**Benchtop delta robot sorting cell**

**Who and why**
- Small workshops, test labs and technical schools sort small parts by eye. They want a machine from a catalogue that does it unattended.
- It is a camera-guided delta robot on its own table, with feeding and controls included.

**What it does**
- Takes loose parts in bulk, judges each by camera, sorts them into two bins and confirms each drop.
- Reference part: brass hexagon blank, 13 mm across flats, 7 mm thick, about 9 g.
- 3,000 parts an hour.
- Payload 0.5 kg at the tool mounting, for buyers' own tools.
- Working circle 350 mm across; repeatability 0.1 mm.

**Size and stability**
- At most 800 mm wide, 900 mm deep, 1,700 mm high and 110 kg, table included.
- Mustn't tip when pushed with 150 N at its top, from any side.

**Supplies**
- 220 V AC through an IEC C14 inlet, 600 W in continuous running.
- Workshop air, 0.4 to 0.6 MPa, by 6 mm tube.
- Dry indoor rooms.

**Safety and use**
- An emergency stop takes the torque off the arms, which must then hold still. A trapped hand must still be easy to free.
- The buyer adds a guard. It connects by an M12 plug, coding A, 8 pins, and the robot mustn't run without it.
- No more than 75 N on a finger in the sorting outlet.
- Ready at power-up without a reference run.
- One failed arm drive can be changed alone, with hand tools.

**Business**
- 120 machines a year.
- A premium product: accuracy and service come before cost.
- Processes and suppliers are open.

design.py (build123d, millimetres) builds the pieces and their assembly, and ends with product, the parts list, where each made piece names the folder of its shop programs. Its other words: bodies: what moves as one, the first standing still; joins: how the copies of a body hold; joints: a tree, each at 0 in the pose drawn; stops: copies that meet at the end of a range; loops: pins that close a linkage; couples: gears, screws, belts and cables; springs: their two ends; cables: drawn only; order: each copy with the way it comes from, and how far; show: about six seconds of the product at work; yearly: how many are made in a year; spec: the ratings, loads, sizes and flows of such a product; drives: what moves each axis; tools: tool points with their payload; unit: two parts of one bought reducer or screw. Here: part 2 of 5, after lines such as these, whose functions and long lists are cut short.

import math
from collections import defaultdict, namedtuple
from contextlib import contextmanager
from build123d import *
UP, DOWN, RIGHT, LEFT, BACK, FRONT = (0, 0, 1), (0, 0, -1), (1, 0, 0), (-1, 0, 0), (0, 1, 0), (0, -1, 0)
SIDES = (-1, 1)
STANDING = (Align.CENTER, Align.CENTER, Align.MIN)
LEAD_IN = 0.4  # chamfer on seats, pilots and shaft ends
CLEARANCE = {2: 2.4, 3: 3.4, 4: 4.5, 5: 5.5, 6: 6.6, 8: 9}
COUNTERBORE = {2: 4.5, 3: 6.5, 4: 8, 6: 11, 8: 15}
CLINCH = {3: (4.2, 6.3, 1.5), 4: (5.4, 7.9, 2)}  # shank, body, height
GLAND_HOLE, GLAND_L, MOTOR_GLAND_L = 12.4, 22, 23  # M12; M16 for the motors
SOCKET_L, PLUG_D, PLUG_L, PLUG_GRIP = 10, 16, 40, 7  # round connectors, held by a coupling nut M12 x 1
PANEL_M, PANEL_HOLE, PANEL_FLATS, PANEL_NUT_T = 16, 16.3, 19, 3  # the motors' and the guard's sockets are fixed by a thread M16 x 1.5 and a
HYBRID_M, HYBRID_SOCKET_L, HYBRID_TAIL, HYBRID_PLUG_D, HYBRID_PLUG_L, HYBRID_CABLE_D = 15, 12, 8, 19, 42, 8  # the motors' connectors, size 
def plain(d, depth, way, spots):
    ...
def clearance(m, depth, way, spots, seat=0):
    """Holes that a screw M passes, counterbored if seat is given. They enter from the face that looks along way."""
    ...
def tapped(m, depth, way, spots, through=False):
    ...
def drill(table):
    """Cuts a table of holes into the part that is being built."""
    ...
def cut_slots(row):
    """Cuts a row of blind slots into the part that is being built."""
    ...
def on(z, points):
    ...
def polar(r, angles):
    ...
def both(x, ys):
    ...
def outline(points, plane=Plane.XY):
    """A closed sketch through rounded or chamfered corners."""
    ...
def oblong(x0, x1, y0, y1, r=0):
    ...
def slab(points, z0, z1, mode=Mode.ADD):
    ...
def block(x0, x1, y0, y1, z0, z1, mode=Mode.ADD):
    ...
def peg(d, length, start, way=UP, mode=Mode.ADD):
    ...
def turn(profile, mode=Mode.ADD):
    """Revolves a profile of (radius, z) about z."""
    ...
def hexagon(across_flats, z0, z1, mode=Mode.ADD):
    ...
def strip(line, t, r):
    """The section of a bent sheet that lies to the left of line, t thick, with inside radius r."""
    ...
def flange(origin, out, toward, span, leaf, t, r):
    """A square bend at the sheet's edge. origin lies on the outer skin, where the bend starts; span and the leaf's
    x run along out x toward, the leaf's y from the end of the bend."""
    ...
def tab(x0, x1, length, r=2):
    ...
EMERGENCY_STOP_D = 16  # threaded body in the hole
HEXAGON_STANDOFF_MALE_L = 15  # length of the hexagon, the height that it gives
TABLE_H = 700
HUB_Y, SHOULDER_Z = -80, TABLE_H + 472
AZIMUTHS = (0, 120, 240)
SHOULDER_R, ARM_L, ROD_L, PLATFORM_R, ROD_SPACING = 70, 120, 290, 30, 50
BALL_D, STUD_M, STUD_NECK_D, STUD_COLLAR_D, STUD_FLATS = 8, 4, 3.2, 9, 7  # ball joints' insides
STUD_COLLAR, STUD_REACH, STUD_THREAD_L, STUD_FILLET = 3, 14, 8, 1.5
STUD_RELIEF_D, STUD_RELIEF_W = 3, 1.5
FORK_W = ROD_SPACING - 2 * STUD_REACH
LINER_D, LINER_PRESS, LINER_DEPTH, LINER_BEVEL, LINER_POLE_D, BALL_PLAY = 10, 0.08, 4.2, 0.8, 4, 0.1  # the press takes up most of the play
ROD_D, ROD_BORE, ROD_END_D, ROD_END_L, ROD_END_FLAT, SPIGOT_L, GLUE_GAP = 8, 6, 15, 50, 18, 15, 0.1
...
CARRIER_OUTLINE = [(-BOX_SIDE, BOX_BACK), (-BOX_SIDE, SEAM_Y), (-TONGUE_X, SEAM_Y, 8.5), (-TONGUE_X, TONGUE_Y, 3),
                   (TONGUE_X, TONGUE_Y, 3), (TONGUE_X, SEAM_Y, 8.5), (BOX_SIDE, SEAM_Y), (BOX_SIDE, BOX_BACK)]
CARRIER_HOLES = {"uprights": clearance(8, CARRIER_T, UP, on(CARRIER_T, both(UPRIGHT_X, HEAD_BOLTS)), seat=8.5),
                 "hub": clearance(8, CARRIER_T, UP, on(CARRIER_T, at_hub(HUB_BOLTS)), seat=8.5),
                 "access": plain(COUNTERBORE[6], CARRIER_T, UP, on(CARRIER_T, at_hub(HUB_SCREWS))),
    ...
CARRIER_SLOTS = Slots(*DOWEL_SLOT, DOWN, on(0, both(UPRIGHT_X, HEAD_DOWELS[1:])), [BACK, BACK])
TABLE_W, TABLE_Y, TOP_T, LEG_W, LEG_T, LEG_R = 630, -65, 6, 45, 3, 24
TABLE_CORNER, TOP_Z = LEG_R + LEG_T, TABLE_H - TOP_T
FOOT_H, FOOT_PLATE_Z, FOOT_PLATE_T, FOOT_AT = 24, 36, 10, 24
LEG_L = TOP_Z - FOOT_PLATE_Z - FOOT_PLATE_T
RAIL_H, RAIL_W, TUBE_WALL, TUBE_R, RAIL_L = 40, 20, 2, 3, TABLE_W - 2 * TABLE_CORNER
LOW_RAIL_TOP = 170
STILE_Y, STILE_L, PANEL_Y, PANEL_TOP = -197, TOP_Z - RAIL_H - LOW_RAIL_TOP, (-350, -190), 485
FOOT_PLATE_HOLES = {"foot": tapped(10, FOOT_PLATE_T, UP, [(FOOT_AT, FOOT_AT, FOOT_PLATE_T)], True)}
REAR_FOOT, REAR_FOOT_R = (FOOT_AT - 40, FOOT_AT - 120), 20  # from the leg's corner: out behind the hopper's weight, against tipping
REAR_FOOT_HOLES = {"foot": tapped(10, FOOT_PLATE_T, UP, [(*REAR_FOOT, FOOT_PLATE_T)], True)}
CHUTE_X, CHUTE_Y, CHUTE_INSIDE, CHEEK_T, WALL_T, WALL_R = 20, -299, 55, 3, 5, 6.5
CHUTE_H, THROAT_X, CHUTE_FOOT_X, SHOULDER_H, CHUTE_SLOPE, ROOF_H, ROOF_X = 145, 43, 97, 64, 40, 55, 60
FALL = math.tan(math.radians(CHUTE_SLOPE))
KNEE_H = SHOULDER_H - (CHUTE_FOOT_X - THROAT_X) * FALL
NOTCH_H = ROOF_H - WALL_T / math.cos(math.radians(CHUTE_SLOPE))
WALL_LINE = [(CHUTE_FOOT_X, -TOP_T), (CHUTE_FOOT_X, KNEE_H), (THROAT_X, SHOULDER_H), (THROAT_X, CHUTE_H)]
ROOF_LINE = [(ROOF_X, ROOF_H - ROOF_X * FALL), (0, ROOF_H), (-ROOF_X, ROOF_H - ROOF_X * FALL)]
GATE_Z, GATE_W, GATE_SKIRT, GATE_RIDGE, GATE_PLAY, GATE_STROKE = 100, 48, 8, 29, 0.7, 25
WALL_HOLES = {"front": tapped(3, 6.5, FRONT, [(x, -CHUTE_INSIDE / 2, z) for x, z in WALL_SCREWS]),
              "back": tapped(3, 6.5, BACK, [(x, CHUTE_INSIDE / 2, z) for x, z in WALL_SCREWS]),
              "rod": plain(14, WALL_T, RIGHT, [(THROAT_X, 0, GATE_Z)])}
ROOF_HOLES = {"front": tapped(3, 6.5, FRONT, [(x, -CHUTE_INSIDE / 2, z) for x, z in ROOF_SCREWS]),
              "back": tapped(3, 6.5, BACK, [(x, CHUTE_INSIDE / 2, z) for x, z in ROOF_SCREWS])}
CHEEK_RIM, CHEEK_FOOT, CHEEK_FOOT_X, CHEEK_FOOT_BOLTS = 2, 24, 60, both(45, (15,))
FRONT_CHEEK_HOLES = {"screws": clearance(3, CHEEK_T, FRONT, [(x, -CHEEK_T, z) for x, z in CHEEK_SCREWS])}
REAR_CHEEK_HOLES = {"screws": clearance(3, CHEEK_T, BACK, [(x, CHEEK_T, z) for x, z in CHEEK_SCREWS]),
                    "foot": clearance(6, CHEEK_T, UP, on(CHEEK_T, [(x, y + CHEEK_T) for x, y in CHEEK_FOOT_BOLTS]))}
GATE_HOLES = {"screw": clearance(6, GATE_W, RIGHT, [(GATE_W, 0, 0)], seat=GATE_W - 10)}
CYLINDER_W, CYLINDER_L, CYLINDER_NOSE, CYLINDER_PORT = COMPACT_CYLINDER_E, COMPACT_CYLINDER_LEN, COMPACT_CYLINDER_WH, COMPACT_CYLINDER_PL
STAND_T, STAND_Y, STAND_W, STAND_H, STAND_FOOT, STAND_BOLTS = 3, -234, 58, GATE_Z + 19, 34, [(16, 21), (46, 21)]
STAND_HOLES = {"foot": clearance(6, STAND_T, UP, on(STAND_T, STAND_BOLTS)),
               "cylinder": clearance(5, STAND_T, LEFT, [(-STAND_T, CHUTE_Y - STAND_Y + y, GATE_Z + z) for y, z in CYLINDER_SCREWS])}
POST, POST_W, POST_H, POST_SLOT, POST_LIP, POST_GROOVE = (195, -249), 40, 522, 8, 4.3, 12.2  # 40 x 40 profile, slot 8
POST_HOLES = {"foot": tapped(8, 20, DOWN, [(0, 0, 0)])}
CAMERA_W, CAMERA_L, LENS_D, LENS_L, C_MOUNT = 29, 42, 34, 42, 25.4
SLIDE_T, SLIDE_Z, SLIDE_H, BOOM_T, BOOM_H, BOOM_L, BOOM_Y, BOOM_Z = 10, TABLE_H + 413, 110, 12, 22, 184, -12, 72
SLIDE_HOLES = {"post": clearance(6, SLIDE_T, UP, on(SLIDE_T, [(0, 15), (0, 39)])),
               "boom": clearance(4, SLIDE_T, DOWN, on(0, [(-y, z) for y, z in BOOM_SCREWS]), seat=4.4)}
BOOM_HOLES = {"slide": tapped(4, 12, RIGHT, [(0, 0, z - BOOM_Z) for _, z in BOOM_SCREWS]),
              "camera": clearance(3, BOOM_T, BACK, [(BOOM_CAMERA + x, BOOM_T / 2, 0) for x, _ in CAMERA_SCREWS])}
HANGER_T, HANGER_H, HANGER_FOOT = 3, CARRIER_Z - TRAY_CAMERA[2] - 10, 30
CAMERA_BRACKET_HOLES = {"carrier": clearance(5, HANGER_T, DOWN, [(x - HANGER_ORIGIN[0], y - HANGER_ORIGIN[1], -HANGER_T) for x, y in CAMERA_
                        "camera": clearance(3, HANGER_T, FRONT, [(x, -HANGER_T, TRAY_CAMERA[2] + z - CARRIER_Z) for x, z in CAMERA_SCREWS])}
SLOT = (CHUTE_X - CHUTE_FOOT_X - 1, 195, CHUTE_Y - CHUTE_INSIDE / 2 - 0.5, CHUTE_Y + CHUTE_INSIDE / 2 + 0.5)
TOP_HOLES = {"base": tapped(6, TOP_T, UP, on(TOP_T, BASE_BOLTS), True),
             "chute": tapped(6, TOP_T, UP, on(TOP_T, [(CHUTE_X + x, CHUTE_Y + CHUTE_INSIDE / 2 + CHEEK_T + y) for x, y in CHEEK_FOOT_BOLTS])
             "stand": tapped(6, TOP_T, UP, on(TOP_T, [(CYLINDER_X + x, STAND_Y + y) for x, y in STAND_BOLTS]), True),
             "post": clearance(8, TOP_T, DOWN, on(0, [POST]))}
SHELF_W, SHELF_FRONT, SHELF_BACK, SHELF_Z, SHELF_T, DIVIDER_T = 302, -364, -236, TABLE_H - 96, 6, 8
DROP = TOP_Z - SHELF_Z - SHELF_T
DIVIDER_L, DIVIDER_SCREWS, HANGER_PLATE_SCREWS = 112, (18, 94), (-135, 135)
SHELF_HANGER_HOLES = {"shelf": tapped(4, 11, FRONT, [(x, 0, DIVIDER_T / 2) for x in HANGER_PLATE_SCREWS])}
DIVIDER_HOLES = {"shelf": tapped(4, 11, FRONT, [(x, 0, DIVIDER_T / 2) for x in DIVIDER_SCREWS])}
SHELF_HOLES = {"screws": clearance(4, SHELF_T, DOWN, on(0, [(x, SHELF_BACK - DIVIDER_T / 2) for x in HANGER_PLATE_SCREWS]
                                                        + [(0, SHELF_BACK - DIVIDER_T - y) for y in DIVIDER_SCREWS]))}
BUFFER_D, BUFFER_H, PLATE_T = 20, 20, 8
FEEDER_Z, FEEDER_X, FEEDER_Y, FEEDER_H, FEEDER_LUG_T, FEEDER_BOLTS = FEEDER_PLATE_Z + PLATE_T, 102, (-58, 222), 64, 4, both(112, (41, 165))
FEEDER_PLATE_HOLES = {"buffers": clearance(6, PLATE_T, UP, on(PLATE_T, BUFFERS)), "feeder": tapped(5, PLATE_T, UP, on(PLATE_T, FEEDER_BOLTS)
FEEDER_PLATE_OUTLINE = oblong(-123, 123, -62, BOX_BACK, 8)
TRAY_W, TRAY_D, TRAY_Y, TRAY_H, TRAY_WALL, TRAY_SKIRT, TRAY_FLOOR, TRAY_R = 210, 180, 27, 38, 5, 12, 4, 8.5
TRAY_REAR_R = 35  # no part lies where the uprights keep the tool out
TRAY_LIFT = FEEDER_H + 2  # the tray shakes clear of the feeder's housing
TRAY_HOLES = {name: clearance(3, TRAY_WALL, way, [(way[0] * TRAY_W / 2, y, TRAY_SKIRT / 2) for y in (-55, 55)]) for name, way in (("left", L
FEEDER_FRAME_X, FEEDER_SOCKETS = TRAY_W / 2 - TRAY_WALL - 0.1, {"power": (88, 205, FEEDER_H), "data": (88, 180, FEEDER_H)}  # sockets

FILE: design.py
FEEDER_HOLES = {"lugs": clearance(5, FEEDER_LUG_T, UP, on(FEEDER_LUG_T, FEEDER_BOLTS)),
                **{name: tapped(3, 6, h.way, [(h.way[0] * FEEDER_FRAME_X, TRAY_Y + y, TRAY_LIFT + z) for _, y, z in h.spots]) for name, h in TRAY_HOLES.items()}}
VIBRATOR_Z, VIBRATOR_X, VIBRATOR_Y, VIBRATOR_BODY_H, VIBRATOR_BOLTS = BASE_TOP + PLATE_T, 90, (240, 412), 86, both(70, (260, 392))
VIBRATOR_LIFT, VIBRATOR_SOCKET = 6, (VIBRATOR_X, 265, 40)  # it stands on rubber buffers, sunk into its base
HOPPER_Z, HOPPER_W, HOPPER_BACK, HOPPER_LIP, HOPPER_H, HOPPER_LIP_H, HOPPER_SLOPE = TABLE_H + 150, 150, 415, 111, 86, 28, (178, 258)
HOPPER_SCREWS, HOPPER_RISE = both(18, (285, 385)), Vector(HOPPER_SLOPE[1] - HOPPER_SLOPE[0], HOPPER_H - HOPPER_LIP_H).normalized()
# The weir lies between the walls' sloping edges, its y up the slope. The blade slides under it, and its lip sets the gap over the floor.
WEIR = Plane((0, HOPPER_SLOPE[0], HOPPER_LIP_H), RIGHT, (0, -HOPPER_RISE.Y, HOPPER_RISE.X)).offset(-1)
# The gap is set to 1.5 times the parts' largest size, so that they pass on edge or two deep: the weir only holds back the heap, and the tray spreads them.
WEIR_X, WEIR_L, WEIR_TAB, WEIR_GAP, WEIR_GAPS = HOPPER_W / 2 - SHEET_T, 98, 20, 22.5, (2, 24)
BLADE_X, BLADE_L, BLADE_LIP, BLADE_SCREWS = WEIR_X - SHEET_BEND - 0.2, 70, 14, both(42, (30,))
WEIR_RIVETS = [(y, -12) for y in (36, 80)]
HOPPER_PLATE_OUTLINE = [(-80, 160, 5), (80, 160, 5), (80, 230, 5), (130, 230, 5), (130, 420, 5), (-130, 420, 5), (-130, 230, 5), (-80, 230, 5)]
HOPPER_PLATE_HOLES = {"base": clearance(6, PLATE_T, UP, on(PLATE_T, HOPPER_PLATE_BOLTS)), "vibrator": clearance(6, PLATE_T, DOWN, on(0, VIBRATOR_BOLTS))}
VIBRATOR_HOLES = {"base": tapped(6, 13, DOWN, on(BUFFER_H, VIBRATOR_BOLTS)), "trough": tapped(4, 8, UP, on(HOPPER_Z - VIBRATOR_Z, HOPPER_SCREWS))}
RIVET_D, RIVET_HOLE = 4, 4.1


def blade_at(gap):
    """How far up the weir the blade's bend lies when it leaves that gap."""
    return (SHEET_T + gap + BLADE_LIP - WEIR.offset(-SHEET_T).origin.Z) / HOPPER_RISE.Y


def rivet_holes(x, plane=Plane.XY):
    return {side: plain(RIVET_HOLE, SHEET_T, (side, 0, 0), [tuple(plane.from_local_coords((side * x, y, z))) for y, z in WEIR_RIVETS]) for side in SIDES}


HOPPER_HOLES = {"trough": clearance(4, SHEET_T, UP, on(SHEET_T, HOPPER_SCREWS)), **rivet_holes(HOPPER_W / 2, WEIR)}
BLADE_HOLES = {"nuts": plain(CLINCH[3][0], SHEET_T, DOWN, on(-SHEET_T, BLADE_SCREWS))}

# ---------------------------------------------------------------- sizes: controller box

COVER_H, COVER_LIP, COVER_BACK = BOX_TOP - FLOOR_Z, 20, BOX_BACK - SHEET_T - 0.2
STRAP_T, STRAP_X, STRAP_W, STRAP_SCREW_X, STRAP_SCREW_Y = 2, 95, 44, 80, 12  # it joins bezel and cover under the roof's seam
STRAP_HOLES = {"nuts": plain(CLINCH[4][0], STRAP_T, DOWN, on(0, both(STRAP_SCREW_X, (-STRAP_SCREW_Y, STRAP_SCREW_Y))))}
COVER_HOLES = {"nuts": plain(CLINCH[4][0], SHEET_T, UP, on(SHEET_T, COVER_SCREWS)), "rear": clearance(4, SHEET_T, UP, on(COVER_H, REAR_SCREWS)),
               "strap": clearance(4, SHEET_T, UP, on(COVER_H, both(STRAP_SCREW_X, (SEAM_Y + STRAP_SCREW_Y,)))),
               "filter": clearance(3, SHEET_T, RIGHT, [(SHEET_T - BOX_SIDE, y, 135) for y in (119, 137)]),
               "earth": plain(4, SHEET_T, RIGHT, [(BOX_SIDE, 190, 70)])}
BEZEL_Z, BEZEL_SILL = CARRIER_Z - SHEET_T, 24
BEZEL_H = BOX_TOP - BEZEL_Z
SCREEN_W, SCREEN_H, SCREEN_PROUD, SCREEN_Z, PICTURE, SCREEN_BODY = 288, 202, 12, 117.5, (224, 136), (236, 160, 22)
SCREEN_SCREWS = both(133, (-88, 88))
VENT_L, VENT_W, VENT_Y, VENT_HEIGHTS = 27, 3.5, 24, [*range(27, 104, 8), *range(158, 210, 8)]
ROCKER_Z, ROCKER_CUT, LAMP_Z, STOP_Z = 135, (12.7, 19), 114, 130
BUTTON_D, BUTTON_DEEP, BUTTONS = 12, 18, {"Reset button": 91, "Release button": 59}
BEZEL_HOLES = {"screen": clearance(4, SHEET_T, BACK, [(x, SHEET_T, SCREEN_Z + z) for x, z in SCREEN_SCREWS]),
               "sill": clearance(4, SHEET_T, DOWN, [(x, y + BOX_BACK, 0) for x, y in BEZEL_SCREWS]),
               "strap": clearance(4, SHEET_T, UP, on(BEZEL_H, both(STRAP_SCREW_X, (BEZEL_D - STRAP_SCREW_Y,)))),
               "buttons": plain(BUTTON_D + 0.2, SHEET_T, RIGHT, [(BOX_SIDE, VENT_Y, z) for z in BUTTONS.values()]),
               "earth": plain(4, SHEET_T, UP, [(110, 26, BEZEL_H)]),
               "lamp": plain(5.1, SHEET_T, RIGHT, [(SHEET_T - BOX_SIDE, 14, LAMP_Z)]),
               "stop": plain(EMERGENCY_STOP_D + 0.2, SHEET_T, RIGHT, [(BOX_SIDE, VENT_Y, STOP_Z)])}  # stop button
SCREEN_HOLES = {"back": tapped(4, 8, BACK, [(x, 0, z) for x, z in SCREEN_SCREWS])}

REAR_H, REAR_FLANGE_X, REAR_FLANGE = COVER_H - SHEET_T, 130, 24
FAN, FAN_W, FAN_T, FAN_SCREWS = (-5, 135), 80, 25, both(35.75, (-35.75, 35.75))
INLET, INLET_CUT, INLET_SCREWS = (78, 160), (47.5, 27.5), [(0, -20), (0, 20)]
REAR_GLANDS = {"vacuum": (-125, 180), "valves": (-101, 180), "feeder power": (124, 124), "feeder data": (124, 157), "vibrator": (124, 190)}
AIR_INLET, AIR_INLET_SCREWS = (-116, 75), [(0, -12), (0, 12)]
GUARD, GUARD_FLANGE_D, GUARD_FLANGE_T, GUARD_TAIL, GUARD_TAGS, GUARD_PIN_CIRCLE = (102, 70), 20, 4, 15, 4, 5.5  # M12, coding A, IEC 61076-2-101
GUARD_PINS = polar(GUARD_PIN_CIRCLE / 2, [116 + k * 360 / 7 for k in range(7)]) + [(0, 0)]


def on_rear(centre, points, y=0):
    return [(centre[0] + x, y, centre[1] + z) for x, z in points]


REAR_HOLES = {"fan": clearance(4, SHEET_T, BACK, on_rear(FAN, FAN_SCREWS)),
              "inlet": plain(CLINCH[3][0], SHEET_T, FRONT, on_rear(INLET, INLET_SCREWS, -SHEET_T)),
              "air": clearance(3, SHEET_T, FRONT, on_rear(AIR_INLET, AIR_INLET_SCREWS, -SHEET_T)),
              "earth": plain(4, SHEET_T, BACK, [(78, 0, 105)]),
              "glands": plain(GLAND_HOLE, SHEET_T, BACK, on_rear((0, 0), REAR_GLANDS.values())),
              "guard": plain(PANEL_HOLE, SHEET_T, BACK, on_rear((0, 0), [GUARD])),
              "floor nuts": plain(CLINCH[4][0], SHEET_T, UP, [(x, y - BOX_BACK, SHEET_T) for x, y in REAR_SCREWS]),
              "roof nuts": plain(CLINCH[4][0], SHEET_T, DOWN, [(x, y - BOX_BACK, REAR_H - SHEET_T) for x, y in REAR_SCREWS])}
FAN_HOLES = {"flange": tapped(4, 8, UP, on(0, FAN_SCREWS))}
AIR_INLET_HOLES = {"back": tapped(3, 8, FRONT, on_rear((0, 0), AIR_INLET_SCREWS))}
FILTER_HOLES = {"foot": tapped(3, 7, RIGHT, [(0, side * 9, 0) for side in SIDES])}

DECK_T, STANDOFF_H = 2, HEXAGON_STANDOFF_MALE_L
DECK_Z = FLOOR_Z + STANDOFF_H
DECK_TOP, DECK_OUTLINE = DECK_Z + DECK_T, oblong(-132, 132, -178, 204, 4)
Unit = namedtuple("Unit", "size sockets places")  # length, width, height; sockets along its top; x, y and turn on the deck
SUPPLY_48 = Unit((240, 41, 115), {"out": -40, "mains": 100}, [(-110, 71, 90)])
SUPPLY_24 = Unit((215, 30, 115), {"out": -35, "mains": 90}, [(-69, 83.5, 90)])
COMPUTER = Unit((150, 46, 110), {"screen": -62, "station camera": -42, "bus": -22, "panel": -2, "supply": 18, "tray camera": 38, "feeder": 58}, [(108, 15, 90)])
CONTROLLER = Unit((100, 26, 95), {"steps": -40, "board": -20, "bus": 0, "computer": 20, "supply": 40}, [(-74, -97, 90)])
STEPPER_DRIVE = Unit((86, 20, 55), {"motor": -28, "steps": 0, "supply": 28}, [(-110, -116, 90)])
SERVO_DRIVE = Unit((96, 26, 90), {"safety": -38, "bus in": -19, "bus out": 0, "supply": 19, "motor": 38}, [(71, y, 0) for y in (-88, -118, -148)])
UNITS = {"Supply 48 V": SUPPLY_48, "Supply 24 V": SUPPLY_24, "Computer": COMPUTER, "Motion controller": CONTROLLER, "Stepper drive": STEPPER_DRIVE,
         "Servo drive": SERVO_DRIVE}
SOCKET_H, EAR_L, EAR_W, EAR_T = 8, 10, 14, 2


def unit_ears(unit):
    """Each unit is screwed down from above by an ear at each end, and lifts out alone."""
    return clearance(4, EAR_T, UP, [(side * (unit.size[0] + EAR_L) / 2, 0, EAR_T) for side in SIDES])


def unit_place(x, y, angle):
    return Location((x, y, DECK_TOP), (0, 0, angle))


BOARD_PLUGS = {"supply": (-34, -18), "controller": (4, -22), "valves": (0, 22), "vibrator": (30, 22)}
BOARD, BOARD_W, BOARD_D, BOARD_T, BOARD_LIFT, BOARD_SCREWS = (8, 48), 100, 64, 1.6, 8, both(45, (-27, 27))
DIN_RAIL, DIN_L, DIN_W, DIN_H, DIN_SCREWS = (40, 145), 180, 35, 7.5, [(-84, 0), (84, 0)]  # EN 60715
EARTH_STUD, LUG_T, GROMMET_D = (72, 106), 0.8, 20
DECK_GROMMETS = MOTOR_GLANDS + [(0, HUB_Y), CAMERA_GLANDS[0]]
DECK_HOLES = {"standoffs": clearance(4, DECK_T, UP, on(DECK_T, STANDOFFS)),
              "units": plain(CLINCH[4][0], DECK_T, DOWN, on(0, [tuple((unit_place(*place) * Pos(ear)).position)[:2]
                                                                for unit in UNITS.values() for place in unit.places for ear in unit_ears(unit).spots])),
              "board": plain(CLINCH[3][0], DECK_T, DOWN, on(0, [(BOARD[0] + x, BOARD[1] + y) for x, y in BOARD_SCREWS])),
              "rail": plain(CLINCH[4][0], DECK_T, DOWN, on(0, [(DIN_RAIL[0] + x, DIN_RAIL[1] + y) for x, y in DIN_SCREWS])),
              "earth": plain(4, DECK_T, DOWN, on(0, [EARTH_STUD])),
              "access": plain(COUNTERBORE[6], DECK_T, UP, on(DECK_T, at_hub(HUB_SCREWS))),
              "grommets": plain(GROMMET_D, DECK_T, UP, on(DECK_T, DECK_GROMMETS))}
BOARD_HOLES = {"screws": plain(3.2, BOARD_T, UP, on(BOARD_T, BOARD_SCREWS))}
DIN_HOLES = {"screws": clearance(4, 1, UP, on(1, DIN_SCREWS))}

# The valve group is laid out on its plate: x runs to the front of the box, y up from the carrier's underside.
VALVE_PLATE_T, VALVE_T = 5, 31
VALVE_PLATE_OUTLINE = [(-156, 0, 2), (-98, 0, 2), (-98, 34, 2), (-66, 34, 2), (-66, 94, 2), (-140, 94, 2), (-140, 34, 2), (-156, 34, 2)]
ISLAND, REGULATOR, EJECTOR = (-124, 56), (-122, 87), (-85, 65)
ISLAND_SCREWS, REGULATOR_SCREWS, EJECTOR_SCREWS = [(9, -16), (9, 16)], [(-9, 0), (9, 0)], [(12, -22), (12, 22)]
VALVE_PLATE_HOLES = {"carrier": clearance(5, VALVE_PLATE_T, UP, on(VALVE_PLATE_T, [(-y, CARRIER_T / 2) for y in VALVE_SCREWS_Y])),
                     "units": tapped(3, VALVE_PLATE_T, UP, on(VALVE_PLATE_T, [(cx + x, cy + y) for (cx, cy), screws in (
                         (ISLAND, ISLAND_SCREWS), (REGULATOR, REGULATOR_SCREWS), (EJECTOR, EJECTOR_SCREWS)) for x, y in screws]), True)}


# ---------------------------------------------------------------- made pieces: table

def make_table_top():
    with BuildPart() as top:
        slab(oblong(-TABLE_W / 2, TABLE_W / 2, TABLE_Y - TABLE_W / 2, TABLE_Y + TABLE_W / 2, TABLE_CORNER), 0, TOP_T)
        slab(oblong(*SLOT, 0.4), 0, TOP_T, Mode.SUBTRACT)  # the chute empties through it
        drill(TOP_HOLES)
    return top.part


def make_leg():
    with BuildPart() as leg:
        slab(strip([(0, LEG_W), (0, 0), (LEG_W, 0)], LEG_T, LEG_R), 0, LEG_L)
    return leg.part


def make_foot_plate():
    with BuildPart() as plate:
        slab([(0, 0, TABLE_CORNER), (LEG_W, 0), (LEG_W, LEG_W, 8), (0, LEG_W)], 0, FOOT_PLATE_T)
        drill(FOOT_PLATE_HOLES)
    return plate.part


def make_rear_foot_plate():
    x, y = REAR_FOOT
    toe = [(x - REAR_FOOT_R - 4, y - REAR_FOOT_R, 14), (x + REAR_FOOT_R - 4, y - REAR_FOOT_R, 14)]
    return flat_plate([*toe, (LEG_W, 0, 40), (LEG_W, LEG_W, 8), (0, LEG_W)], FOOT_PLATE_T, REAR_FOOT_HOLES)


def square_tube(w, h, length):
    with BuildPart() as tube:
        with BuildSketch():
            RectangleRounded(w, h, TUBE_R)
            RectangleRounded(w - 2 * TUBE_WALL, h - 2 * TUBE_WALL, TUBE_R - TUBE_WALL, mode=Mode.SUBTRACT)
        extrude(amount=length)
    return tube.part


def make_rail():
    return square_tube(RAIL_W, RAIL_H, RAIL_L)


def make_stile():
    return square_tube(RAIL_W, RAIL_W, STILE_L)


def flat_plate(points, t, holes=None):
    with BuildPart() as plate:
        slab(points, 0, t)
        drill(holes or {})
    return plate.part


def make_side_panel():
    return flat_plate(oblong(*PANEL_Y, 0, PANEL_TOP - LOW_RAIL_TOP, 2), SHEET_T)


def make_shelf_hanger():
    return flat_plate(oblong(-SHELF_W / 2, SHELF_W / 2, 0, DROP), DIVIDER_T, SHELF_HANGER_HOLES)


def make_bin_divider():
    return flat_plate(oblong(0, DIVIDER_L, 0, DROP), DIVIDER_T, DIVIDER_HOLES)


def make_bin_shelf():
    return flat_plate(oblong(-SHELF_W / 2, SHELF_W / 2, SHELF_FRONT, SHELF_BACK + 4, 2), SHELF_T, SHELF_HOLES)


# ---------------------------------------------------------------- made pieces: frame

def make_base_plate():
    with BuildPart() as plate:
        slab(BASE_OUTLINE, 0, BASE_T)
        cut_slots(BASE_SLOTS)
        drill(BASE_HOLES)
    return plate.part


def make_upright():
    with BuildPart() as upright:
        slab(UPRIGHT_OUTLINE, -UPRIGHT_T / 2, UPRIGHT_T / 2)
        for window in UPRIGHT_WINDOWS:
            slab(window, -UPRIGHT_T / 2, UPRIGHT_T / 2, Mode.SUBTRACT)
        drill(UPRIGHT_HOLES)
    return upright.part


def make_carrier_plate():
    with BuildPart() as plate:
        slab(CARRIER_OUTLINE, 0, CARRIER_T)
        with Locations((0, HUB_Y, CARRIER_T)):
            Hole(HUB_PILOT_D / 2)
        chamfer(plate.edges().filter_by(GeomType.CIRCLE).filter_by(lambda e: math.isclose(e.radius, HUB_PILOT_D / 2)), LEAD_IN)
        cut_slots(CARRIER_SLOTS)
        drill(CARRIER_HOLES)
    return plate.part


def make_hub():
    with BuildPart() as hub:
        turn([(HUB_BORE / 2, 0, -1), *HUB_OUTSIDE, (HUB_BORE / 2, HUB_H + HUB_PILOT_L, -1)])
        cut_slots(HUB_SLOTS)
        drill(HUB_HOLES)
    return hub.part


# ---------------------------------------------------------------- made pieces: shoulder drive

def make_drive_bracket():
    with BuildPart() as bracket:
        with BuildSketch(Plane.XY.offset(BRACKET_Z)) as plate:
            Circle(BRACKET_R)
            Polygon((BRACKET_IN, BRACKET_TOP), (BRACKET_OUT, BRACKET_TOP), (BRACKET_OUT, 0), *polar(BRACKET_R, [135]), (BRACKET_IN, -9), align=None)
            fillet(plate.vertices().filter_by(lambda v: math.isclose(v.X, BRACKET_OUT) and BRACKET_TOP < v.Y < 0), 5.5)
            fillet(plate.vertices().filter_by(lambda v: math.isclose(v.X, BRACKET_IN) and v.Y > BRACKET_TOP), 15)
        extrude(amount=BRACKET_T)
        turn([(0, BRACKET_Z), (SEAL_LIP_D / 2, BRACKET_Z), (SEAL_LIP_D / 2, SEAL_Z), (SEAL_D / 2, SEAL_Z), (SEAL_D / 2, ROLLER_Z),
              (ROLLER_D / 2, ROLLER_Z), (ROLLER_D / 2, BRACKET_BACK - LEAD_IN), (ROLLER_D / 2 + LEAD_IN, BRACKET_BACK), (0, BRACKET_BACK)], Mode.SUBTRACT)
        drill(BRACKET_HOLES)
    return bracket.part


def turned(profile, holes=None):
    with BuildPart() as part:
        turn(profile)
        drill(holes or {})
    return part.part


def solid(profile):
    """Closes a shaft's profile along its axis."""
    return [(0, profile[0][1]), *profile, (0, profile[-1][1])]


def make_gear_housing():
    return turned([*GEAR_HOUSING_BORE, (DRIVE_D / 2, GEAR_END, -LEAD_IN), (DRIVE_D / 2, GEAR_FRONT, -LEAD_IN)], GEAR_HOUSING_HOLES)


def make_output_shaft():
    with BuildPart() as shaft:
        turn(solid(OUTPUT_SHAFT))
        turn(oblong(NUT_RELIEF_D / 2, NUT_M, NUT_RELIEF_Z - NUT_RELIEF_W / 2, NUT_RELIEF_Z + NUT_RELIEF_W / 2), Mode.SUBTRACT)
        drill(OUTPUT_HOLES)
    return shaft.part


def make_bearing_nut():
    """It is drawn to 25 N m, about 5 kN, before the gear housing goes on."""
    with BuildPart() as nut:
        hexagon(NUT_FLATS, NUT_FACE, NUT_T)
        Cylinder(NUT_FACE_D / 2, NUT_FACE, align=STANDING)
        Hole(NUT_M / 2)
    return nut.part


def make_clamp_ring():
    return turned([(RING_BORE / 2, 0), *RING_OUTSIDE, (RING_BORE / 2, RING_T)], RING_HOLES)


def make_motor_housing():
    with BuildPart() as housing:
        turn(MOTOR_OUTSIDE + MOTOR_INSIDE)
        turn(oblong(ORING_GROOVE_D / 2, DRIVE_D / 2, ORING_Z - ORING_GROOVE_W / 2, ORING_Z + ORING_GROOVE_W / 2), Mode.SUBTRACT)
        drill(MOTOR_HOLES)
    return housing.part

def make_end_shield():
    with BuildPart() as shield:
        turn(SHIELD_OUTSIDE + SHIELD_INSIDE)
        cut_slots(SHIELD_SLOTS)
        drill(SHIELD_HOLES)
    return shield.part


def make_rotor_shaft():
    with BuildPart() as shaft:
        turn(solid(ROTOR_SHAFT))
        block(-WAVE_BORE, WAVE_BORE, SHAFT_FLAT, WAVE_BORE, SHAFT_FLAT_Z - SHAFT_FLAT_W / 2, SHAFT_FLAT_Z + SHAFT_FLAT_W / 2, Mode.SUBTRACT)
        with BuildSketch(Plane((0, WAVE_BORE / 2 - KEYWAY_DEPTH, KEY_Z), UP, BACK)):
            SlotOverall(KEY_L, KEY_W)
        extrude(amount=KEY_W, mode=Mode.SUBTRACT)
        drill(ROTOR_SHAFT_HOLES)
    return shaft.part


def make_encoder_cap():
    with BuildPart() as cap:
        with Locations((0, 0, BRAKE_Z)):
            Cylinder(DRIVE_D / 2, CAP_L, align=STANDING)
        chamfer(cap.edges().sort_by(Axis.Z)[-1], 1.5)
        slab(oblong(-OUTLET_W / 2, OUTLET_W / 2, OUTLET_END, -DRIVE_D / 2 + 4, 3), CAP_END - OUTLET_L, CAP_END)
        with BuildSketch(Plane.XY.offset(BRAKE_Z)):
            Circle(DRIVE_D / 2 - CAP_WALL)
            with PolarLocations(TIE_CIRCLE / 2, 6):
                Circle(CAP_FLUTE_R + CAP_FLUTE_WALL, mode=Mode.SUBTRACT)
                Rectangle(4, 2 * (CAP_FLUTE_R + CAP_FLUTE_WALL), align=(Align.MIN, Align.CENTER), mode=Mode.SUBTRACT)
        extrude(amount=CAP_L - CAP_WALL, mode=Mode.SUBTRACT)
        slab(oblong(CAP_WALL - OUTLET_W / 2, OUTLET_W / 2 - CAP_WALL, OUTLET_END + CAP_WALL, -DRIVE_D / 2 + 6, 1),
             CAP_END - OUTLET_L + OUTLET_WALL, CAP_END - CAP_WALL, Mode.SUBTRACT)
        for angles, floor in ((TIE_ANGLES, 0), (CAP_ANGLES, CAP_FOOT)):  # flutes for the screws' heads
            with BuildSketch(Plane.XY.offset(BRAKE_Z + floor)):
                with Locations(*[Rot(0, 0, a) * Pos(TIE_CIRCLE / 2 + 2, 0) for a in angles]):
                    SlotCenterToCenter(4, 2 * CAP_FLUTE_R)
            extrude(amount=CAP_L, mode=Mode.SUBTRACT)
        drill(CAP_HOLES)
    return cap.part


# ---------------------------------------------------------------- made pieces: linkage and tool

def make_upper_arm():
    with BuildPart() as arm:
        with BuildSketch() as side:
            Circle(ARM_HUB_D / 2)
            Polygon((0, -ARM_ROOT_W / 2 - 1), (ARM_L, -ARM_TIP_W / 2), (ARM_L, ARM_TIP_W / 2), (0, ARM_ROOT_W / 2 + 1), align=None)
            fillet(side.vertices().filter_by(lambda v: 0 < v.X < ARM_HUB_D), 12)
        extrude(amount=ARM_T / 2, both=True)
        with Locations((ARM_L, 0, 0)):
            Cylinder(ARM_TIP_W / 2, FORK_W)
        slab(ARM_POCKET, ARM_WEB / 2, ARM_T / 2, Mode.SUBTRACT)
        slab(ARM_POCKET, -ARM_T / 2, -ARM_WEB / 2, Mode.SUBTRACT)
        drill(ARM_HOLES)
    return arm.part


def make_platform():
    notch = FORK_W / 2 / math.tan(math.radians(60))
    lobe = [(notch, -FORK_W / 2, PLATFORM_FILLET), (PLATFORM_LOBE, -FORK_W / 2, 0.8), (PLATFORM_LOBE, FORK_W / 2, 0.8)]
    with BuildPart() as platform:
        with BuildSketch() as plan:
            add(outline([(*tuple(Vector(x, y).rotate(Axis.Z, a))[:2], 0 if r > 1 else r) for a in AZIMUTHS for x, y, r in lobe]))
            Circle(STEPPER_W * 0.75)
            fillet(plan.vertices().filter_by(lambda v: math.hypot(v.X, v.Y) < STEPPER_W), PLATFORM_FILLET)
        extrude(amount=PLATFORM_T / 2, both=True)
        drill(PLATFORM_HOLES)
    return platform.part


def stud_neck():
    """Where the neck's fillet leaves the ball, and where it meets the neck, as (radius, z)."""
    r = STUD_NECK_D / 2 + STUD_FILLET
    z = -math.sqrt((BALL_D / 2 + STUD_FILLET) ** 2 - r ** 2)
    share = BALL_D / 2 / (BALL_D / 2 + STUD_FILLET)
    return (r * share, z * share), (STUD_NECK_D / 2, z)


STUD_SHANK = [(STUD_NECK_D / 2, -7, 6), (2.6, STUD_COLLAR - STUD_REACH + 1.2), (STUD_COLLAR_D / 2, STUD_COLLAR - STUD_REACH - 0.2)]
STUD_TAIL = [(STUD_COLLAR_D / 2, -STUD_REACH, -0.2), (STUD_M / 2, -STUD_REACH), (STUD_M / 2, -STUD_REACH - STUD_THREAD_L, -0.5)]


def make_ball_stud():
    on_ball, on_neck = stud_neck()
    with BuildPart() as stud:
        with BuildSketch(Plane.XZ):
            with BuildLine():
                ThreePointArc((0, BALL_D / 2), (BALL_D / 2, 0), on_ball)
                RadiusArc(on_ball, on_neck, -STUD_FILLET)
                Polyline(on_neck, (0, on_neck[1]), (0, BALL_D / 2))
            make_face()
        revolve(axis=Axis.Z)
        turn(solid([on_neck, *STUD_SHANK, *STUD_TAIL]))
        turn(oblong(STUD_RELIEF_D / 2, STUD_M, -STUD_REACH - STUD_RELIEF_W, -STUD_REACH), Mode.SUBTRACT)
        for side in SIDES:
            block(side * STUD_FLATS / 2, side * STUD_COLLAR_D, -BALL_D, BALL_D, -STUD_REACH, -BALL_D, Mode.SUBTRACT)
    return stud.part


ROD_END_SHANK = [(ROD_D / 2, ROD_END_L), ((ROD_BORE - GLUE_GAP) / 2, ROD_END_L), ((ROD_BORE - GLUE_GAP) / 2, ROD_END_L + SPIGOT_L, -0.5)]


def make_rod_end():
    with BuildPart() as end:
        Sphere(ROD_END_D / 2, rotation=(0, 0, 180))
        turn(solid([(ROD_D / 2, 0), *ROD_END_SHANK]))
        block(-ROD_END_D, 0, -ROD_END_D, ROD_END_D, -ROD_END_D, ROD_END_FLAT, Mode.SUBTRACT)  # clears the stud's collar
        peg(LINER_D, LINER_DEPTH, (0, 0, 0), RIGHT, Mode.SUBTRACT)
        chamfer(end.edges().filter_by(GeomType.CIRCLE).filter_by(lambda e: math.isclose(e.radius, LINER_D / 2)).sort_by(Axis.X)[0], LEAD_IN)
        drill(ROD_END_HOLES)
    return end.part


LINER_OUTSIDE = [((LINER_D + LINER_PRESS) / 2, 0), ((LINER_D + LINER_PRESS) / 2, LINER_DEPTH, -LINER_BEVEL)]


def make_liner():
    """An open cup, which the springs hold on its ball: it lets go in a crash."""
    with BuildPart() as liner:
        turn([(LINER_POLE_D / 2, 0), *LINER_OUTSIDE, (LINER_POLE_D / 2, LINER_DEPTH)])
        Sphere((BALL_D + BALL_PLAY) / 2, mode=Mode.SUBTRACT)
    return liner.part


def make_spring_spool():
    """The spring's hook turns in its groove, on acetal."""
    with BuildPart() as spool:
        turn(oblong(SPOOL_BORE / 2, SPOOL_D / 2, 0, SPOOL_L))
        turn(oblong(SPOOL_GROOVE_D / 2, SPOOL_D, SPOOL_GROOVE_AT - SPOOL_GROOVE_W / 2, SPOOL_GROOVE_AT + SPOOL_GROOVE_W / 2), Mode.SUBTRACT)
    return spool.part


def tube(d, bore, z0, z1):
    return turned(oblong(bore / 2, d / 2, z0, z1))


def make_rod_spring():  # the coils are drawn as the room that they take, and the hooks up to the fitted length
    r, half = (ROD_SPRING_D - ROD_SPRING_WIRE) / 2, ROD_SPRING_WIRE / 2
    with BuildPart() as spring:
        turn(oblong(r - half, r + half, 2 * r - half, ROD_SPRING_L / 2))
        block(-r, 0, -1.1 * half, 1.1 * half, 2 * r - half, 2 * r + half)  # the last turn crosses to the hook
        with BuildSketch(Plane.XY.offset(r)):
            with Locations((r, 0)):
                Circle(half)
        revolve(axis=Axis((0, 0, r), BACK), revolution_arc=255)
        split(bisect_by=Plane.XY)
        mirror(about=Plane.XY.offset(ROD_SPRING_L / 2))
    return spring.part


def make_tube_clip():
    """A sleeve round the swivel, with an eye that grips the tube and a slit one into which the stepper's lead is pressed."""
    bore, half = SWIVEL_D + CLIP_PLAY, STEPPER_W / 2
    eye = Pos(0, 0, -STEPPER_BACK) * clip_eye().location
    top, bottom = -TUBE_D / 2 - CLIP_WALL, CLIP_PITCH + LEAD_D / 2 + CLIP_WALL
    with BuildPart() as clip:
        slab([(0, -bore / 2), (half - 5, -half - 0.4, 2), (half + 0.4, -half - 0.4, 2), (half + 0.4, half + 0.4, 2), (half - 5, half + 0.4, 2), (0, bore / 2)], 0, CLIP_FOOT)
        Cylinder(bore / 2 + CLIP_WALL, CLIP_SLEEVE_H, align=STANDING)
        extrude(outline([(top, LOOP_ASIDE), (top, top, 3), (bottom, top, 2), (bottom, LOOP_ASIDE)], Plane(eye)), -CLIP_L)
        with BuildSketch(Plane(eye)):
            Circle(TUBE_D / 2)
            with Locations((CLIP_PITCH, 0)):
                Circle(LEAD_D / 2)
                Rectangle(CLIP_SLIT, TUBE_D, align=(Align.CENTER, Align.MAX))
        extrude(amount=2 * CLIP_L, both=True, mode=Mode.SUBTRACT)
        Hole(bore / 2)
        drill(CLIP_HOLES)
    return clip.part


def make_nozzle_spring():  # the coils are drawn as the room that they take
    return tube(NOZZLE_SPRING_D, NOZZLE_SPRING_D - 2 * NOZZLE_SPRING_WIRE, 0, NOZZLE_SPRING_L)


HOLDER_OUTSIDE = [(HOLDER_NOSE_D / 2, HOLDER_END, -1), (HOLDER_NOSE_D / 2, HOLDER_STEP - 1), (HOLDER_D / 2, HOLDER_STEP), (HOLDER_D / 2, HOLDER_TOP, -LEAD_IN)]
PLUNGER_R = (HOLDER_BORE - PLUNGER_PLAY) / 2
PLUNGER_OUTSIDE = [(NEEDLE_D / 2, NEEDLE_END, -0.3), (NEEDLE_D / 2, NEEDLE_ROOT), (PLUNGER_R, PLUNGER_END), (PLUNGER_R, PLUNGER_TOP, -0.2)]
PLUNGER_FLAT_Z = (KEY_PIN_Z - KEY_PIN_D / 2 - NOZZLE_TRAVEL, KEY_PIN_Z + KEY_PIN_D / 2)


def make_nozzle_holder():
    with BuildPart() as holder:
        turn([(HOLDER_BORE / 2, HOLDER_END), *HOLDER_OUTSIDE, (HOLDER_BORE / 2, HOLDER_TOP)])
        cut_slots(HOLDER_PIN_FACE)
        drill(HOLDER_HOLES)
    return holder.part


def make_nozzle_plunger():
    with BuildPart() as plunger:
        turn([(VACUUM_BORE / 2, NEEDLE_END), *PLUNGER_OUTSIDE, (VACUUM_BORE / 2, PLUNGER_TOP)])
        block(PLUNGER_FLAT, HOLDER_BORE, -HOLDER_BORE, HOLDER_BORE, *PLUNGER_FLAT_Z, Mode.SUBTRACT)  # the holder's pin keys it and ends its travel
    return plunger.part


# ---------------------------------------------------------------- made pieces: controller box

def make_cover():
    lip = BOX_SIDE - COVER_LIP
    with BuildPart() as cover:
        section = strip([(lip, 0), (BOX_SIDE, 0), (BOX_SIDE, COVER_H), (-BOX_SIDE, COVER_H), (-BOX_SIDE, 0), (-lip, 0)], SHEET_T, SHEET_R)
        extrude(outline(section, Plane.XZ.offset(-SEAM_Y)), COVER_BACK - SEAM_Y, dir=BACK)
        drill(COVER_HOLES)
    return cover.part


def make_bezel():
    x, half, relief, leaf = BOX_SIDE - SHEET_BEND, BEZEL_H / 2, SHEET_T, BEZEL_D - SHEET_BEND - 0.2
    inner = BOX_SIDE - SHEET_T - CORNER_GAP
    with BuildPart() as bezel:
        block(-x, x, 0, SHEET_T, SHEET_BEND, BEZEL_H - SHEET_BEND)
        for side in SIDES:
            reach = half - SHEET_BEND - relief
            flange((side * x, 0, half), (side, 0, 0), BACK, (-reach, reach), tab(-half, half, leaf, 0), SHEET_T, SHEET_R)
        flange((0, 0, BEZEL_H - SHEET_BEND), UP, BACK, (relief - x, x - relief), tab(-inner, inner, leaf, 0), SHEET_T, SHEET_R)
        flange((0, 0, SHEET_BEND), DOWN, BACK, (relief - x, x - relief), tab(-inner, inner, BEZEL_SILL - SHEET_BEND, 0), SHEET_T, SHEET_R)
        with BuildSketch(Plane.XZ):
            with Locations((0, SCREEN_Z)):
                RectangleRounded(SCREEN_BODY[0] + 2, SCREEN_BODY[1] + 2, 2)
        extrude(amount=-SHEET_T, mode=Mode.SUBTRACT)
        for side in SIDES:
            with BuildSketch(Plane.YZ):
                with Locations(*[(VENT_Y, z) for z in VENT_HEIGHTS if side < 0 or all(abs(z - button) > BUTTON_D for button in BUTTONS.values())]):
                    SlotOverall(VENT_L, VENT_W)
            extrude(amount=side * BOX_SIDE, mode=Mode.SUBTRACT)
        with BuildSketch(Plane.YZ):
            with Locations((VENT_Y, ROCKER_Z)):
                Rectangle(*ROCKER_CUT)
        extrude(amount=-BOX_SIDE, mode=Mode.SUBTRACT)
        drill(BEZEL_HOLES)
    return bezel.part


def make_roof_strap():
    return flat_plate(oblong(-STRAP_X, STRAP_X, -STRAP_W / 2, STRAP_W / 2, 4), STRAP_T, STRAP_HOLES)


def make_rear_panel():
    span = (-REAR_FLANGE_X, REAR_FLANGE_X)
    with BuildPart() as panel:
        block(-BOX_SIDE, BOX_SIDE, -SHEET_T, 0, SHEET_BEND, REAR_H - SHEET_BEND)
        for z, out in ((SHEET_BEND, DOWN), (REAR_H - SHEET_BEND, UP)):
            flange((0, 0, z), out, FRONT, span, tab(*span, REAR_FLANGE - SHEET_BEND), SHEET_T, SHEET_R)
        with BuildSketch(Plane.XZ):
            with Locations(INLET):
                RectangleRounded(*INLET_CUT, 1)
            for row in range(-4, 5):  # the fan's grille
                with Locations((FAN[0], FAN[1] + 8 * row)):
                    SlotOverall(2 * round(math.sqrt(38 ** 2 - (8 * row) ** 2)), 5)
        extrude(amount=SHEET_T, mode=Mode.SUBTRACT)
        drill(REAR_HOLES)
    return panel.part


def make_electronics_plate():
    return flat_plate(DECK_OUTLINE, DECK_T, DECK_HOLES)


def make_io_board():
    return flat_plate(oblong(-BOARD_W / 2, BOARD_W / 2, -BOARD_D / 2, BOARD_D / 2), BOARD_T, BOARD_HOLES)


def make_valve_plate():
    return flat_plate(VALVE_PLATE_OUTLINE, VALVE_PLATE_T, VALVE_PLATE_HOLES)


def make_camera_bracket():
    with BuildPart() as bracket:
        section = strip([(0, -HANGER_H), (0, 0), (-HANGER_FOOT, 0)], HANGER_T, HANGER_T + 1)
        extrude(outline(section, Plane.YZ), CAMERA_W / 2 + 1, both=True)
        drill(CAMERA_BRACKET_HOLES)
    return bracket.part


# ---------------------------------------------------------------- made pieces: feeder and hopper

def make_feeder_plate():
    return flat_plate(FEEDER_PLATE_OUTLINE, PLATE_T, FEEDER_PLATE_HOLES)


def make_hopper_plate():
    return flat_plate(HOPPER_PLATE_OUTLINE, PLATE_T, HOPPER_PLATE_HOLES)


def tray_pocket(back, r):
    x, front = TRAY_W / 2 - TRAY_WALL, TRAY_WALL - TRAY_D / 2
    return [(-x, front, TRAY_R), (x, front, TRAY_R), (x, back, r), (-x, back, r)]


TRAY_BOWL, TRAY_CHANNEL = tray_pocket(TRAY_D / 2 - TRAY_WALL, TRAY_REAR_R), tray_pocket(TRAY_D / 2 + TRAY_R + 1, TRAY_R)


def make_tray():
    with BuildPart() as tray:
        slab(oblong(-TRAY_W / 2, TRAY_W / 2, -TRAY_D / 2, TRAY_D / 2, 6), 0, TRAY_H)
        slab(TRAY_BOWL, TRAY_SKIRT + TRAY_FLOOR, TRAY_H, Mode.SUBTRACT)
        slab(TRAY_CHANNEL, 0, TRAY_SKIRT, Mode.SUBTRACT)  # open at the back: it slides forward off the feeder's frame, from under the hopper
        drill(TRAY_HOLES)
    return tray.part


def make_hopper():
    x, back, inner = HOPPER_W / 2 - SHEET_BEND, HOPPER_BACK - SHEET_BEND, HOPPER_W / 2 - SHEET_T - CORNER_GAP
    high, low = HOPPER_H - SHEET_BEND, HOPPER_LIP_H - SHEET_BEND
    wall = [(HOPPER_LIP, 0), (HOPPER_BACK, 0), (HOPPER_BACK, high, 2), (HOPPER_SLOPE[1], high, 8), (HOPPER_SLOPE[0], low, 8), (HOPPER_LIP, low, 2)]
    with BuildPart() as hopper:
        block(-x, x, HOPPER_LIP, back, 0, SHEET_T)
        for side in SIDES:
            flange((side * x, 0, 0), (side, 0, 0), UP, (-side * HOPPER_LIP, -side * (back - SHEET_T)),
                   [(-side * y, *rest) for y, *rest in wall], SHEET_T, SHEET_R)
        flange((0, back, 0), BACK, UP, (SHEET_T - x, x - SHEET_T), tab(-inner, inner, high, 0), SHEET_T, SHEET_R)
        drill(HOPPER_HOLES)
    return hopper.part


def make_weir():
    with BuildPart() as weir:
        section = strip([(WEIR_X, -WEIR_TAB), (WEIR_X, 0), (-WEIR_X, 0), (-WEIR_X, -WEIR_TAB)], SHEET_T, SHEET_R)
        extrude(outline(section, Plane.XZ), WEIR_L, dir=BACK)
        with BuildSketch():
            for x, y in BLADE_SCREWS:
                low, high = (y + blade_at(gap) for gap in WEIR_GAPS)
                SlotCenterPoint((x, (low + high) / 2), (x, high), CLEARANCE[3])
        extrude(amount=-SHEET_T, mode=Mode.SUBTRACT)
        drill(rivet_holes(WEIR_X))
    return weir.part


def make_weir_blade():
    """Its lip hangs plumb and holds back the heap; the vibrator runs in short bursts when the camera finds too few parts in the tray."""
    with BuildPart() as blade:
        section = strip([(BLADE_L, 0), (0, 0), (-BLADE_LIP * HOPPER_RISE.Y, -BLADE_LIP * HOPPER_RISE.X)], SHEET_T, SHEET_R)
        extrude(outline(section, Plane.YZ), BLADE_X, both=True)
        drill(BLADE_HOLES)
    return blade.part


# ---------------------------------------------------------------- made pieces: sorting station

def bent_plate(line, holes):
    with BuildPart() as plate:
        extrude(outline(strip(line, WALL_T, WALL_R), Plane.XZ), CHUTE_INSIDE / 2, both=True)
        drill(holes)
    return plate.part


def make_chute_wall():
    return bent_plate(WALL_LINE, WALL_HOLES)


def make_chute_roof():
    return bent_plate(ROOF_LINE, ROOF_HOLES)


def cheek_side(bottom):
    return [(CHUTE_FOOT_X + CHEEK_RIM, bottom), (CHUTE_FOOT_X + CHEEK_RIM, KNEE_H + CHEEK_RIM, 6), (THROAT_X + CHEEK_RIM, SHOULDER_H + CHEEK_RIM, 6),
            (THROAT_X + CHEEK_RIM, CHUTE_H, 2)]


def mirrored(half):
    return half + [(-x, *rest) for x, *rest in reversed(half)]


def make_front_cheek():
    with BuildPart() as cheek:
        extrude(outline([(0, NOTCH_H - CHEEK_RIM, 2), *mirrored([((NOTCH_H - CHEEK_RIM) / FALL, 0), *cheek_side(0)])], Plane.XZ), CHEEK_T, dir=FRONT)
        drill(FRONT_CHEEK_HOLES)
    return cheek.part


def make_rear_cheek():
    bend, span = 2 * CHEEK_T + 1, (-CHEEK_FOOT_X, CHEEK_FOOT_X)
    with BuildPart() as cheek:
        relief = [(CHEEK_FOOT_X + CHEEK_T, bend), (CHEEK_FOOT_X + CHEEK_T, 0)]
        extrude(outline(mirrored(relief + cheek_side(0)), Plane.XZ), CHEEK_T, dir=BACK)
        flange((0, 0, bend), DOWN, BACK, span, tab(*span, CHEEK_FOOT + CHEEK_T - bend), CHEEK_T, CHEEK_T + 1)
        drill(REAR_CHEEK_HOLES)
    return cheek.part


def make_gate():
    with BuildPart() as gate:
        section = [(0, -GATE_SKIRT), (GATE_W, -GATE_SKIRT), (GATE_W, GATE_SKIRT), (GATE_W / 2, GATE_RIDGE, 1), (0, GATE_SKIRT)]
        extrude(outline(section, Plane.XZ), CHUTE_INSIDE / 2 - GATE_PLAY, both=True)
        drill(GATE_HOLES)
    return gate.part


def make_cylinder_stand():
    r = STAND_T + 1
    bend, reach = STAND_T + r, STAND_Y - CHUTE_Y + CYLINDER_W / 2 + 1
    with BuildPart() as stand:
        block(r, STAND_W, 0, STAND_T, bend, STAND_H)
        flange((0, 0, bend), DOWN, BACK, (r, STAND_W), tab(r, STAND_W, STAND_FOOT - bend), STAND_T, r)
        ear = (GATE_Z - STAND_H, STAND_H - GATE_Z)
        flange((r, STAND_T, GATE_Z), LEFT, FRONT, ear, tab(*ear, reach - r), STAND_T, r)
        drill(STAND_HOLES)
    return stand.part


def post_section():
    half, mouth = POST_W / 2, POST_SLOT / 2
    groove = [(half, -mouth), (half - POST_LIP, -mouth), (half - POST_LIP, -10), (half - 7, -10), (half - POST_GROOVE, -4.8),
              (half - POST_GROOVE, 4.8), (half - 7, 10), (half - POST_LIP, 10), (half - POST_LIP, mouth), (half, mouth), (half, half - 2), (half - 2, half)]
    return [tuple(Vector(*p).rotate(Axis.Z, a))[:2] for a in range(0, 360, 90) for p in groove]


def make_post():
    return flat_plate(post_section(), POST_H, POST_HOLES)


def make_camera_slide():
    return flat_plate(oblong(-POST_W / 2, POST_W / 2, 0, SLIDE_H), SLIDE_T, SLIDE_HOLES)

def make_camera_boom():
    with BuildPart() as boom:
        block(-BOOM_L, 0, -BOOM_T / 2, BOOM_T / 2, -BOOM_H / 2, BOOM_H / 2)
        drill(BOOM_HOLES)
    return boom.part


# ---------------------------------------------------------------- bought pieces: fasteners

CAP_HEAD = {2: (3.8, 1.5), 3: (5.5, 2.5), 4: (7, 3), 5: (8.5, 4), 6: (10, 5), 8: (13, 6)}  # ISO 4762: diameter, key
BUTTON_HEAD = {3: (5.7, 1.65, 2), 4: (7.6, 2.2, 2.5), 5: (9.5, 2.75, 3)}  # ISO 7380: diameter, height, key


def make_cap_screw(m, length):
    d, key = CAP_HEAD[m]
    with BuildPart() as screw:
        turn(solid([(m / 2, -length, -0.12 * m), (m / 2, 0), (d / 2, 0), (d / 2, m, -0.1 * m)]))
        hexagon(key, 0.45 * m, m, Mode.SUBTRACT)
    return screw.part


def make_button_screw(m, length):
    d, height, key = BUTTON_HEAD[m]
    with BuildPart() as screw:
        turn(solid([(m / 2, -length, -0.12 * m), (m / 2, 0), (d / 2, 0), (d / 2, 0.2 * height), (0.38 * d, 0.72 * height), (0.22 * d, height)]))
        hexagon(key, 0.35 * height, height, Mode.SUBTRACT)
    return screw.part


def make_set_screw():
    with BuildPart() as screw:
        turn(solid([(1.5, -4, -0.36), (1.5, 0)]))
        hexagon(1.5, -1.6, 0, Mode.SUBTRACT)
    return screw.part


def make_thumb_screw():
    return turned(solid([(1.5, -6, -0.36), (1.5, 0), (6, 0, -0.3), (6, 2.5, -0.3)]))  # DIN 653; drawn without its knurl


def make_dowel(d, length):
    return turned(solid([(d / 2, 0, -0.1 * d), (d / 2, length, -0.1 * d)]))


def make_nut(m, across_flats, height):
    with BuildPart() as nut:
        hexagon(across_flats, 0, height)
        Hole(m / 2)
    return nut.part


def make_clinch_nut(m):
    shank, d, height = CLINCH[m]
    return turned([(m / 2, -0.9), (shank / 2, -0.9), (shank / 2, 0), (d / 2, 0), (d / 2, height), (m / 2, height)])


def make_rivet():
    grip = 2 * SHEET_T
    return turned([(0, 2.4), (2.3, 1.8), (3.5, 0), (RIVET_D / 2, 0), (RIVET_D / 2, -grip), (3.5, -grip), (2.3, -grip - 1.8), (0, -grip - 2.4)])


def make_key():
    with BuildPart() as key:
        with BuildSketch(Plane((0, WAVE_BORE / 2 - KEYWAY_DEPTH, 0), UP, BACK)):
            SlotOverall(KEY_L, KEY_W)
        extrude(amount=KEY_W)
    return key.part


def make_slot_nut():
    with BuildPart() as nut:
        extrude(outline(mirrored([(4.4, -6.4), (6.7, -4), (6.7, 0), (3.9, 0), (3.9, 1.2)]), Plane.XZ), 11, both=True)
        Hole(3)
    return nut.part


def make_gland(m, length, bore):
    r, dome = m / 2, m / 2 + 2.3
    with BuildPart() as gland:
        turn(solid([(r, -8), (r, 5.5), (dome, 5.5), (dome, length - 5), (r, length)]))
        hexagon(m + 3, 0, 3.5)
        Hole(bore / 2)
    return gland.part


def make_motor_socket():
    with BuildPart() as body:
        turn(solid([(PANEL_M / 2, -HYBRID_TAIL), (PANEL_M / 2, 0), (HYBRID_M / 2, 0), (HYBRID_M / 2, HYBRID_SOCKET_L)]))
        hexagon(PANEL_FLATS, 0, 4)
        peg(HYBRID_M - 2.5, PLUG_GRIP, (0, 0, HYBRID_SOCKET_L), DOWN, Mode.SUBTRACT)
    return body.part


def make_plug(m, d, socket_l, end):
    """Its z counts from the face that its socket stands on."""
    r, nut = d / 2, socket_l - PLUG_GRIP
    return turned([(m / 2, nut), (r, nut, -0.5), (r, nut + 12, -0.5), (r - 1, nut + 12), (r - 1, end - 10), (r - 3.5, end), (0, end), (0, socket_l), (m / 2, socket_l)])


def lead_plug_nose(play, mode):
    """One corner is cut off as a key."""
    y, z, start = LEAD_PAIR_W / 2 - 1 + play, 1 - play, LEAD_PLUG_GRIP - LEAD_PAIR_L / 2
    section = [(-y, z), (y, z), (y, LEAD_PAIR_H - z, -2), (-y, LEAD_PAIR_H - z)]
    extrude(outline(section, Plane.YZ.offset(start)), LEAD_PLUG_NOSE + play, dir=RIGHT, mode=mode)


def make_lead_socket():
    with BuildPart() as body:
        block(LEAD_PLUG_GRIP - LEAD_PAIR_L / 2, LEAD_PAIR_L / 2, -LEAD_PAIR_W / 2, LEAD_PAIR_W / 2, 0, LEAD_PAIR_H)
        lead_plug_nose(0.05, Mode.SUBTRACT)
    return body.part


def make_lead_plug():
    with BuildPart() as body:
        block(-LEAD_PAIR_L / 2, LEAD_PLUG_GRIP - LEAD_PAIR_L / 2, -LEAD_PAIR_W / 2, LEAD_PAIR_W / 2, 0.5, LEAD_PAIR_H - 0.5)
        lead_plug_nose(0, Mode.ADD)
    return body.part


def make_guard_socket():
    with BuildPart() as body:
        turn(solid([(PANEL_M / 2, -GUARD_TAIL), (PANEL_M / 2, 0), (GUARD_FLANGE_D / 2, 0), (GUARD_FLANGE_D / 2, GUARD_FLANGE_T, -LEAD_IN)]))
        turn(oblong(4.2, 6, GUARD_FLANGE_T - 9, GUARD_FLANGE_T), Mode.SUBTRACT)  # round the insert, for the plug's screw
        for x, y in GUARD_PINS:
            peg(1.2, GUARD_TAGS, (x, y, -GUARD_TAIL), DOWN)
            peg(0.8, 6, (x, y, GUARD_FLANGE_T), DOWN, Mode.SUBTRACT)
    return body.part


def make_bushing(t):
    """Four fingers with barbs spring out behind the sheet."""
    r = GROMMET_D / 2 - 0.05
    with BuildPart() as bushing:
        turn([(r - 1.2, 1.5, 0.6), (r + 2, 1.5, 0.6), (r + 2, 0), (r, 0), (r, -t), (r + 0.45, -t), (r - 0.4, -t - 5), (r - 1.2, -t - 5)])
        with PolarLocations(r, 4):
            Box(6, 3, t + 5, align=(Align.CENTER, Align.CENTER, Align.MAX), mode=Mode.SUBTRACT)
    return bushing.part


def make_cable_clip():
    with BuildPart() as clip:
        with BuildSketch():
            with Locations((-15, 8.5)):
                Circle(8.5)
            with Locations((-4.5, 0.75)):
                Rectangle(21, 1.5)
            with Locations((-15, 8.5)):
                Circle(7.3, mode=Mode.SUBTRACT)
        extrude(amount=5, both=True)
        peg(4.3, 1.5, (0, 0, 0), BACK, Mode.SUBTRACT)
    return clip.part


def make_cable_tie():
    with BuildPart() as tie:
        slab([(-4.8, -4.8, 4.7), (9.4, -4.8, 3), (9.4, 4.8, 3), (-4.8, 4.8, 4.7)], 0, 2.5)
        slab([(-4, -4, 3.99), (8.7, -4, 2.3), (8.7, 4, 2.3), (-4, 4, 3.99)], 0, 2.5, Mode.SUBTRACT)
    return tie.part


def tie_loop(inside, plane=Plane.XY):
    with BuildPart() as tie:
        loop = outline(inside, plane)
        extrude(offset(loop, 0.8, mode=Mode.PRIVATE), 1.25, both=True)
        extrude(loop, 1.25, both=True, mode=Mode.SUBTRACT)
    return tie.part


def make_arm_tie():
    """Round the arm's upper flange and the two leads that lie on it."""
    return tie_loop([(y, z) for z, y in mirrored([(ARM_T / 2, ARM_TIE_DROP - 0.4), (ARM_T / 2, 0), (3.2, -4.2)])], Plane.YZ)
